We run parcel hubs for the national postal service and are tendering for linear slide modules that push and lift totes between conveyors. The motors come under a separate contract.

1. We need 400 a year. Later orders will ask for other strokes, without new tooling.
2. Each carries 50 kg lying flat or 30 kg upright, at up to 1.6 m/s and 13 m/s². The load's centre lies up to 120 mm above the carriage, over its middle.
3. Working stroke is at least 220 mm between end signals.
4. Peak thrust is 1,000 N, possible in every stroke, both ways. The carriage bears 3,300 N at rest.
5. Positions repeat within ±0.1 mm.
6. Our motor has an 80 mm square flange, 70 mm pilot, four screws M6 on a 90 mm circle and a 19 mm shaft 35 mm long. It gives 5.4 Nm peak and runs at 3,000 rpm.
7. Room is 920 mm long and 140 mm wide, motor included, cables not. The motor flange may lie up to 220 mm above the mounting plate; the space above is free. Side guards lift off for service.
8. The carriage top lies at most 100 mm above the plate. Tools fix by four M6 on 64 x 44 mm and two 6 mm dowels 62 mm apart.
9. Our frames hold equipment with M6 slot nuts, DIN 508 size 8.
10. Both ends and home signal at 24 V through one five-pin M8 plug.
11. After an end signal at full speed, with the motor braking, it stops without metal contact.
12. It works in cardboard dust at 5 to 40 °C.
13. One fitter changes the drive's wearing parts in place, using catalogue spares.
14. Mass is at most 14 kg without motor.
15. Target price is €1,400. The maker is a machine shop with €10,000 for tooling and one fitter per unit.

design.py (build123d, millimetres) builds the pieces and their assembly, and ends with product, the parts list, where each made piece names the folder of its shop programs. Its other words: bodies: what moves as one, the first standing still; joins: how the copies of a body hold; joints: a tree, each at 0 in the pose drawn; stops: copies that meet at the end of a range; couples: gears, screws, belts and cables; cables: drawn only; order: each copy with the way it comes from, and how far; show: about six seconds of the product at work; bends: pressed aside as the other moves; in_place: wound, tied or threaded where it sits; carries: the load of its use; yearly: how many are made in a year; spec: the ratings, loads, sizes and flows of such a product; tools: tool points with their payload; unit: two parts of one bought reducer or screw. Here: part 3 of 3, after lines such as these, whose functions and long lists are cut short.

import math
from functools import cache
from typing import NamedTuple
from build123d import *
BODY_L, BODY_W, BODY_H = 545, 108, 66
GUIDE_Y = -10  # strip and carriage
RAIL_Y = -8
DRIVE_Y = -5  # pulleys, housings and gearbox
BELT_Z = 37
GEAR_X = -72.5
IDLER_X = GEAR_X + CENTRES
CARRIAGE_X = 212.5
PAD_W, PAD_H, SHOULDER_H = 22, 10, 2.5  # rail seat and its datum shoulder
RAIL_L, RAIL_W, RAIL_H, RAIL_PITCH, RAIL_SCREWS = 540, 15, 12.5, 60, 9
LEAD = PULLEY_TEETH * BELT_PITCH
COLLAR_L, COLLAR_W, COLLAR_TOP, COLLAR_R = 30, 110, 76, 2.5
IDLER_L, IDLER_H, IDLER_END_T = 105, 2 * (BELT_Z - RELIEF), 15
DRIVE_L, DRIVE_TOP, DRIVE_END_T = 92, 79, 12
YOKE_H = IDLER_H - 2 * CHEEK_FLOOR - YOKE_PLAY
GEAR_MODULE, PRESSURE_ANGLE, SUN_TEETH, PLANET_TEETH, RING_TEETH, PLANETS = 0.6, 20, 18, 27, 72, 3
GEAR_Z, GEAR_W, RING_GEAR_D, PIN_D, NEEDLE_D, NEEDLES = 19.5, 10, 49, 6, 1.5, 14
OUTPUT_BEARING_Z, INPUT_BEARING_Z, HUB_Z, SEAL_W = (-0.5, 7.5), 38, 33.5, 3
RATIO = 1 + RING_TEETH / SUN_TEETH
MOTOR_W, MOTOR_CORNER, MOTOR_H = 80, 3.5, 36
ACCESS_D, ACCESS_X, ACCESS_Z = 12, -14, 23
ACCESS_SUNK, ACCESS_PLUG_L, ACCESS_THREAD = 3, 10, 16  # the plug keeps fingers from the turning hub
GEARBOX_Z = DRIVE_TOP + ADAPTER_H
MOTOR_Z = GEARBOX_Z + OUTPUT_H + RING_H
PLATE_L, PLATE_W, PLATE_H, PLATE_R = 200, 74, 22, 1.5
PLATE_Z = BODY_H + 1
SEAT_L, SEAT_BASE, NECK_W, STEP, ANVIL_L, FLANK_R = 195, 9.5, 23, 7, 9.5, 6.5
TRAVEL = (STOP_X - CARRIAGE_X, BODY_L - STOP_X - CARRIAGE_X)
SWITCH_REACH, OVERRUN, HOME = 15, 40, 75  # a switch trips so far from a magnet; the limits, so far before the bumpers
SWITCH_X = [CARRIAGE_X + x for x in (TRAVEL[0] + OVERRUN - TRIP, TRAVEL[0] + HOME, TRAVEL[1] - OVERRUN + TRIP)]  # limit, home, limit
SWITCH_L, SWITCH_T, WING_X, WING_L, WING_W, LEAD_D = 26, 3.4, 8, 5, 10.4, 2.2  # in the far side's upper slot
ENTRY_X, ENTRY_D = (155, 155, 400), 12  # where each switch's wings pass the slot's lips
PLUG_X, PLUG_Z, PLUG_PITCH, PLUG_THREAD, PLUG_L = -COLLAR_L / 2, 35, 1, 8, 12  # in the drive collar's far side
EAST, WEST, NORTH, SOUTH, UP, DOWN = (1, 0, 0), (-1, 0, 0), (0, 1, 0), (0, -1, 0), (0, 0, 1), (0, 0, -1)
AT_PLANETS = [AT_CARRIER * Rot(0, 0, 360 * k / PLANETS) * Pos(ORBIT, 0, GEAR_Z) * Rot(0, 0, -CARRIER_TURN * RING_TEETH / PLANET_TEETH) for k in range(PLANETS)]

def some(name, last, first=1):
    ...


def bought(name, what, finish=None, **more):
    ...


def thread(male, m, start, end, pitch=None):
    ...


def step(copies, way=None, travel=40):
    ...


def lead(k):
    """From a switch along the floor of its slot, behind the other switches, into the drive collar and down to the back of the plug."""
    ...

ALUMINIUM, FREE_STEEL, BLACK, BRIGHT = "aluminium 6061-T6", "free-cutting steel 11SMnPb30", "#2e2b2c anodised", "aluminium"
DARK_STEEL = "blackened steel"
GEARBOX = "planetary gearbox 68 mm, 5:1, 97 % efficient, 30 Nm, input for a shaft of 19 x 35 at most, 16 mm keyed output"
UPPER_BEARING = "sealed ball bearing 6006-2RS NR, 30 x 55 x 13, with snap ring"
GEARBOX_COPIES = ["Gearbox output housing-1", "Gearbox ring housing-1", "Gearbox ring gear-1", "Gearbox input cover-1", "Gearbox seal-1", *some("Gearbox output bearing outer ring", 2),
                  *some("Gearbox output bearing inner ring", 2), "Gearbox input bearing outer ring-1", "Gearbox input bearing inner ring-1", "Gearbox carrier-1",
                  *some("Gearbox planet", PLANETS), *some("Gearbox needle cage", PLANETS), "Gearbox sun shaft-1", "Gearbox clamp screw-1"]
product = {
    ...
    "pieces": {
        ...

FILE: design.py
        **bought("Upper bearing outer ring", UPPER_BEARING, "steel", material="bearing steel 100Cr6", grams=78),
        **bought("Drive spacer", "support ring DIN 988 20 x 28 x 2", DARK_STEEL, material="spring steel", grams=4.7),
        **bought("Pulley key", "parallel key DIN 6885 A 6 x 6 x 28", "steel", material="steel C45", grams=7.5),
        **bought("Coupling key", "parallel key DIN 6885 A 5 x 5 x 14", "steel", material="steel C45", grams=2.5),
        **bought("Gearbox output housing", GEARBOX, BLACK, material="aluminium", grams=168),
        **bought("Gearbox ring gear", GEARBOX, "steel", material="hardened steel", grams=37),
        **bought("Gearbox ring housing", GEARBOX, "#c23a2e anodised", material="aluminium", grams=135),
        **bought("Gearbox input cover", GEARBOX, BRIGHT, material="aluminium", grams=20),
        **bought("Gearbox seal", GEARBOX, "black rubber", material="rubber NBR", grams=2),
        **bought("Gearbox output bearing outer ring", GEARBOX, "steel", material="steel", grams=11),
        **bought("Gearbox output bearing inner ring", GEARBOX, "steel", material="steel", grams=7),
        **bought("Gearbox input bearing outer ring", GEARBOX, "steel", material="steel", grams=14),
        **bought("Gearbox input bearing inner ring", GEARBOX, "steel", material="steel", grams=8),
        **bought("Gearbox carrier", GEARBOX, "steel", material="steel", grams=146),
        **bought("Gearbox planet", GEARBOX, "steel", material="hardened steel", grams=11),
        **bought("Gearbox needle cage", GEARBOX, "brass", material="hardened steel", grams=2),
        **bought("Gearbox sun shaft", GEARBOX, "steel", material="hardened steel", grams=135),
        **bought("Gearbox clamp screw", GEARBOX, DARK_STEEL, material="steel", grams=4),
        **bought("Access plug", "socket screw plug DIN 906 M12 x 1.5", DARK_STEEL, material="steel", grams=6, threads=[thread(True, ACCESS_D, (0, 0, 0), (0, 0, -ACCESS_PLUG_L))]),
        **bought("Switch magnet", "MAGNET 8x8"),
        **bought("Magnetic switch", "magnetic T-slot switch 24 V DC 10 mA, PNP, 2 mT, with three-core lead", "black plastic", material="PA6", grams=1.5,
                 threads=[thread(False, 3, (WING_X, 0, 0), (WING_X, 0, -SWITCH_T))]),
        **bought("Panel plug", "M8 panel plug, 5 pins, B-coded, 30 V 3 A", "chrome", material="brass", grams=6, threads=[thread(True, 8, (0, 0, 0), (0, 0, -PLUG_THREAD), PLUG_PITCH)]),
        **bought("Plug nut", "ISO4035 M8x1"),
        **bought("Lid screw", "ISO7380 M3x10", DARK_STEEL),
        **bought("Switch screw", "ISO4026 M3x6"),
        **bought("Rail screw", "ISO4762 M4x14", DARK_STEEL),
        **bought("Strip clamp screw", "ISO7380 M3x10", DARK_STEEL),
        **bought("Collar screw", "ISO4762 M6x30", DARK_STEEL),
        **bought("Collar dowel", "ISO2338 5x12"),
        **bought("Body dowel", "ISO2338 5x12"),
        **bought("Housing screw", "ISO4762 M5x25", DARK_STEEL),
        **bought("Drive end screw", "ISO4762 M4x12", DARK_STEEL),
        **bought("Cover screw", "ISO7380 M5x14", DARK_STEEL),
        **bought("Cheek screw", "ISO4762 M6x20", DARK_STEEL),
        **bought("Axle set screw", "ISO4026 M4x6", DARK_STEEL),
        **bought("Yoke lock screw", "ISO4026 M6x20", DARK_STEEL),
        **bought("Idler end screw", "ISO4762 M5x16", DARK_STEEL),
        **bought("Tension washer", "ISO7089 M6", DARK_STEEL),
        **bought("Tension screw", "ISO4762 M6x35", DARK_STEEL),
        **bought("Coupling screw", "ISO4762 M6x18", DARK_STEEL),
        **bought("Foot screw", "ISO4762 M6x25", DARK_STEEL),
        **bought("Tie screw", "ISO4762 M5x60", DARK_STEEL),
        **bought("Block screw", "ISO4762 M4x14", DARK_STEEL),
        **bought("Clamp dowel", "ISO2338 5x12"),
        **bought("Clamp fixing screw", "ISO4762 M5x20", DARK_STEEL),
        **bought("Long clamp screw", "ISO4762 M4x16", DARK_STEEL),
        **bought("Short clamp screw", "ISO4762 M4x14", DARK_STEEL),
        **bought("Post screw", "ISO4762 M4x12", DARK_STEEL),
        **bought("Bridge dowel", "ISO2338 5x12"),
        **bought("Bridge screw", "ISO10642 M5x16", DARK_STEEL),
        **bought("Ramp screw", "ISO4762 M3x10", DARK_STEEL),
        **bought("Guide screw", "ISO4762 M3x12", DARK_STEEL),
        **bought("Plate screw", "ISO4762 M6x14", DARK_STEEL),
        **bought("Blanking screw", "ISO4026 M6x8", "stainless steel"),
    },
    "bodies": {
        "frame": ["Body-1"],
        "carriage": [*some("Ball block", 2), *some("Grease nipple", 2), "Seat-1", *some("Block screw", 8), *some("Clamp dowel", 2), "Toothed clamp-1",
                     *some("Clamp fixing screw", 2), *some("Backing plate", 2), *some("Long clamp screw", 4), *some("Short clamp screw", 2), *some("Magnet post", 2),
                     *some("Post screw", 2), *some("Switch magnet", 2), *some("Bridge dowel", 2), "Bridge-1", *some("Bridge screw", 4), *some("Strip ramp", 2),
                     *some("Ramp screw", 4), "Carriage plate-1", *some("Strip guide", 2), *some("Guide screw", 4), *some("Wiper", 2), *some("Plate screw", 4),
                     "Blanking screw-1", "Glide tape-1"],
        "drive shaft": ["Drive shaft-1", "Drive bearing inner ring-1", "Upper bearing inner ring-1", "Drive spacer-1", "Pulley key-1", *some("Coupling key", 2),
                        "Drive pulley-1", *some("Coupling hub", 2), "Coupling spider-1", *some("Coupling screw", 2), "Gearbox carrier-1",
                        *some("Gearbox output bearing inner ring", 2)],
        "idler": ["Idler pulley-1", *some("Idler bearing outer ring", 2)],
        "input shaft": ["Gearbox sun shaft-1", "Gearbox clamp screw-1", "Gearbox input bearing inner ring-1"],
        **{f"planet {k}": [f"Gearbox planet-{k}", f"Gearbox needle cage-{k}"] for k in range(1, PLANETS + 1)},
    },
    # Every screw in the carriage, the rail, the tensioner and the coupling is set with medium threadlocker.
    "joins": [
        *[[band, "Body-1", "glue"] for band in some("Magnet strip", 2)],
        *[[plug, "Body-1", "press"] for plug in some("Service plug", 7)],
        # The dowels are m6, driven into H7 holes; drawn at the holes' size
        *[[pin, "Drive collar-1", "press"] for pin in some("Collar dowel", 2) + some("Body dowel", 2)],
        *[[pin, "Idler collar-1", "press"] for pin in some("Collar dowel", 6, 3) + some("Body dowel", 4, 3)],
        *[[pin, "Seat-1", "press"] for pin in some("Bridge dowel", 2) + some("Clamp dowel", 2)],
        *[[copy, "Drive shaft-1", "press"] for copy in ("Drive pulley-1", "Drive bearing inner ring-1", "Upper bearing inner ring-1")],
        *[[outer, "Idler pulley-1", "press"] for outer in some("Idler bearing outer ring", 2)],
        ["Coupling hub-1", "Drive shaft-1", "clamp"],
        ["Coupling hub-2", "Gearbox carrier-1", "clamp"],
        *[[magnet, post, "glue"] for magnet, post in zip(some("Switch magnet", 2), some("Magnet post", 2))],
        ["Glide tape-1", "Carriage plate-1", "glue"],
        *[[wiper, "Carriage plate-1", "glue"] for wiper in some("Wiper", 2)],
    ],
    "joints": [
        {"name": "travel", "type": "slide", "on": "frame", "moves": "carriage", "at": [CARRIAGE_X, RAIL_Y, PAD_H + RAIL_H / 2], "axis": EAST, "range": TRAVEL},
        {"name": "input", "type": "hinge", "on": "frame", "moves": "input shaft", "at": [GEAR_X, DRIVE_Y, GEARBOX_Z + INPUT_BEARING_Z], "axis": UP},
        {"name": "drive pulley", "type": "hinge", "on": "frame", "moves": "drive shaft", "at": [GEAR_X, DRIVE_Y, BELT_Z], "axis": UP},
        {"name": "idler pulley", "type": "hinge", "on": "frame", "moves": "idler", "at": [IDLER_X, DRIVE_Y, BELT_Z], "axis": UP},
        *[{"name": f"planet {k}", "type": "hinge", "on": "drive shaft", "moves": f"planet {k}", "at": list((at * Pos(0, 0, GEAR_W / 2)).position), "axis": UP}
          for k, at in enumerate(AT_PLANETS, 1)],
    ],
    # The motor turns the input, that the drive pulley, and the belt pulls the carriage by its clamp, 160 mm a turn.
    "couples": [
        {"follows": "drive pulley", "drive": "travel", "ratio": -360 / LEAD, "between": ["Drive pulley-1", "Toothed clamp-1"], "belt": "Belt-1"},
        {"follows": "idler pulley", "drive": "drive pulley", "ratio": 1, "between": ["Idler pulley-1", "Drive pulley-1"], "belt": "Belt-1"},
        {"follows": "input", "drive": "drive pulley", "ratio": RATIO, "between": ["Gearbox sun shaft-1", "Gearbox carrier-1"], "unit": True},
        *[{"follows": f"planet {k}", "drive": "input", "ratio": -RING_TEETH / PLANET_TEETH / RATIO, "between": [f"Gearbox planet-{k}", "Gearbox sun shaft-1"], "unit": True}
          for k in range(1, PLANETS + 1)],
    ],
    "stops": [{"joint": "travel", "at": at, "between": ["Seat-1", bumper]} for at, bumper in zip(TRAVEL, some("Bumper", 2))],
    "bends": [["Sealing strip-1", copy] for copy in ("Carriage plate-1", "Seat-1", "Bridge-1", *some("Bridge screw", 4), *some("Bridge dowel", 2), *some("Strip ramp", 2),
                                                     *some("Ramp screw", 4), *some("Strip guide", 2), *some("Guide screw", 4), *some("Wiper", 2), "Glide tape-1")],
    "tools": [{"on": "Carriage plate-1", "at": [CARRIAGE_X, GUIDE_Y, PLATE_Z + PLATE_H], "payload_kg": 50}],  # lying flat; upright 30 kg, and the motor needs a brake
    "carries": [{"on": ["Carriage plate-1"], "newtons": 3300}],

    # One rail: 24 V DC, 30 mA, from the user's controller. The drive-end limit, the home switch and the idler-end limit each have a
    # three-core lead to the panel plug (pins: 24 V, 0 V, three signals) and go to a digital input; the limits are normally closed.
    # Motor, brake, encoder, servo drive, fuse, stop button and a guard round the carriage's way are the user's.
    # Under the lid the leads are spliced to the plug's five wires; drawn as ending on its back
    "cables": [lead(k) for k in range(len(SWITCH_X))],
    "order": [
        step("Body-1"),
        step(some("Magnet strip", 2), UP, 10),
        step("Nut strip-1", EAST, BODY_L),
        step("Rail-1", UP, BODY_H),
        step(some("Rail screw", RAIL_SCREWS), UP, BODY_H),
        *[{"group": f"block {k}", "steps": [step(f"Ball block-{k}"), step(f"Grease nipple-{k}", way, 10)]} for k, way in ((1, EAST), (2, WEST))],
        {"group": "slide", "steps": [
            step("Seat-1"),
            step(some("Bridge dowel", 2), UP, 15),
            step(some("Clamp dowel", 2), NORTH, 15),
            step("@block 1", DOWN, 10),
            step("@block 2", DOWN, 10),
            step(some("Block screw", 8), UP),  # with both blocks pressed against the seat's rib
            step("Toothed clamp-1", NORTH, 15),
            step(some("Clamp fixing screw", 2), NORTH, 30),
            step(some("Magnet post", 2), NORTH, 10),
            step(some("Post screw", 2), NORTH, 30),
            step(some("Switch magnet", 2), NORTH, 10),
            step(some("Backing plate", 2), NORTH, 15),
            step(some("Short clamp screw", 2), NORTH, 20),
        ]},
        step("@slide", WEST, CARRIAGE_X + SEAT_L),
        {"group": "idler collar", "steps": [
            step("Idler collar-1"),
            step("Bumper-2", WEST, 35),
            step(some("Body dowel", 4, 3), WEST, 15),
            step(some("Collar dowel", 6, 3), EAST, 15),
        ]},
        step("@idler collar", EAST),
        step(some("Collar screw", 8, 5), EAST, 50),
        {"group": "drive collar", "steps": [
            step("Drive collar-1"),
            step("Bumper-1", EAST, 35),
            step(some("Body dowel", 2), EAST, 15),
            step(some("Collar dowel", 2), WEST, 15),
        ]},
        step("@drive collar", WEST),
        step(some("Collar screw", 4), WEST, 50),
        step(some("Idler cheek", 2), EAST, 15),
        step(some("Cheek screw", 4), EAST, IDLER_L + 10),
        {"group": "idler wheel", "steps": [
            step("Idler pulley-1"),
            step(["Idler bearing outer ring-1", "Idler bearing inner ring-1"], DOWN, 15),
            step("Ring spacer-1", UP, 25),
            step(["Idler bearing outer ring-2", "Idler bearing inner ring-2"], UP, 15),
            step("Idler spacer-1", DOWN, 10),
            step("Idler spacer-2", UP, 10),
        ]},
        {"group": "tensioner", "steps": [
            step("Tension yoke-1"),
            step("@idler wheel", WEST, 50),
            step("Idler axle-1", UP, YOKE_H + 5),
            step("Axle set screw-1", WEST, 15),
        ]},
        step("@tensioner", EAST, IDLER_L),
        step("Drive housing-1", WEST, 15),
        step(some("Housing screw", 4), WEST, DRIVE_L + 20),
        {"group": "cartridge", "steps": [
            step("Drive shaft-1"),
            step("Pulley key-1", NORTH, 10),
            step("Drive pulley-1", DOWN, 55),
            step("Drive spacer-1", DOWN, 20),
            step(["Drive bearing inner ring-1", "Drive bearing outer ring-1"], DOWN, 20),
            step(["Upper bearing inner ring-1", "Upper bearing outer ring-1"], UP),
            step("Coupling key-1", NORTH, 10),
            step("Coupling hub-1", UP, 25),
            step("Coupling screw-1", WEST, 30),  # class 12.9, 15 Nm
            step("Coupling spider-1", UP, 20),
        ]},
        step("@cartridge", UP, DRIVE_TOP),
        {"group": "upper hub", "steps": [step("Coupling hub-2"), step("Coupling screw-2", EAST, 30)]},  # the screw is left slack
        step("@upper hub", UP, 25),
        step("Gearbox adapter-1", UP, 60),
        step(some("Foot screw", 4), UP, 60),
        # With the yoke pushed in, the open belt is fed down the near side and round both pulleys. The slide is run to each collar in turn,
        # where that end is pushed under its slack backing plate, and then to the service holes, through which the screws are tightened.
        # A new belt goes in the same way: only the covers, the end plates and the plugs come off.
        {"put": ["Belt-1"], "in_place": "threaded"},
        step(some("Long clamp screw", 4), NORTH, 50),
        step(some("Service plug", 7), NORTH, 10),
        step("Idler end plate-1", EAST, 10),
        step(some("Idler end screw", 4), EAST, 30),
        step(some("Tension washer", 2), EAST, 15),
        step(some("Tension screw", 2), EAST, 65),
        step(some("Yoke lock screw", 2), SOUTH, 30),
        step("Drive end plate-1", WEST, 10),
        step(some("Drive end screw", 4), WEST, 25),
        step(["Drive cover-1", "Idler cover-1"], SOUTH, 10),
        step(some("Cover screw", 4) + some("Cover screw", 12, 9), SOUTH, 20),
        step(["Drive cover-2", "Idler cover-2"], NORTH, 10),
        step(some("Cover screw", 8, 5) + some("Cover screw", 16, 13), NORTH, 20),
        step("Bridge-1", UP, 15),
        step(some("Bridge screw", 4), UP, 25),
        step(some("Strip ramp", 2), UP, 15),
        step(some("Ramp screw", 4), UP, 25),
        step("Sealing strip-1", UP, 20),
        step(some("Strip clamp", 2), UP, 15),
        step(some("Strip clamp screw", 4), UP, 20),
        {"group": "table", "steps": [
            step("Carriage plate-1"),
            step("Glide tape-1", DOWN, 15),
            step(some("Wiper", 2), DOWN, 15),
            step(some("Strip guide", 2), DOWN, 15),
            step(some("Guide screw", 4), DOWN, 25),
            step("Blanking screw-1", UP, 15),
        ]},
        step("@table", UP, 20),
        step(some("Plate screw", 4), UP, 25),
        {"group": "gearbox", "steps": [step(GEARBOX_COPIES), step("Coupling key-2", NORTH, 10)]},
        step("@gearbox", UP, 45),  # its keyed shaft slides into the upper hub
        step("Motor adapter-1", UP, 40),
        step(some("Tie screw", 4), UP, 90),  # then the upper hub's screw is tightened like the lower one, through the hole in the neck
        step("Access plug-1", SOUTH, 20),
        step("Access plug-2", EAST, 20),
        *[{"put": [f"Magnetic switch-{k}"], "path": [[entry - x - WING_X, 0, 0], [0, 15, 0]]} for k, (x, entry) in enumerate(zip(SWITCH_X, ENTRY_X), 1)],
        step(some("Switch screw", 3), NORTH, 10),
        {"group": "lid", "steps": [step("Junction lid-1"), step("Panel plug-1", NORTH, 20), step("Plug nut-1", SOUTH, 15)]},
        step("@lid", NORTH, 20),
        step(some("Lid screw", 2), NORTH, 15),
    ],
    "show": [{"move": {"travel": mm}, "seconds": seconds} for mm, seconds in ((TRAVEL[1] - OVERRUN - 2, 1.6), (TRAVEL[0] + OVERRUN + 2, 2), (100, 1.3), (0, 1))],
    "spec": {
        "size": [BODY_L + 2 * COLLAR_L + IDLER_L + IDLER_END_T + DRIVE_L + DRIVE_END_T, None, MOTOR_Z + MOTOR_H],
        "grams": 11900,
        "volts": 24,
        "mates": [["Motor adapter-1", "PCD 90"]],
        "work": [{"drive": "input", "by": "motor", "out": "travel", "travel": TRAVEL[1] - TRAVEL[0], "newtons": 1000, "rated": 5400}],  # the servo drive is limited to 5.4 Nm: 26.2 Nm out of the gearbox, at 97 %
        "loads": [{"on": "Carriage plate-1", "newtons": 3300, "way": DOWN}, {"joint": "drive pulley", "newton_metres": 25.5}],
    },
}
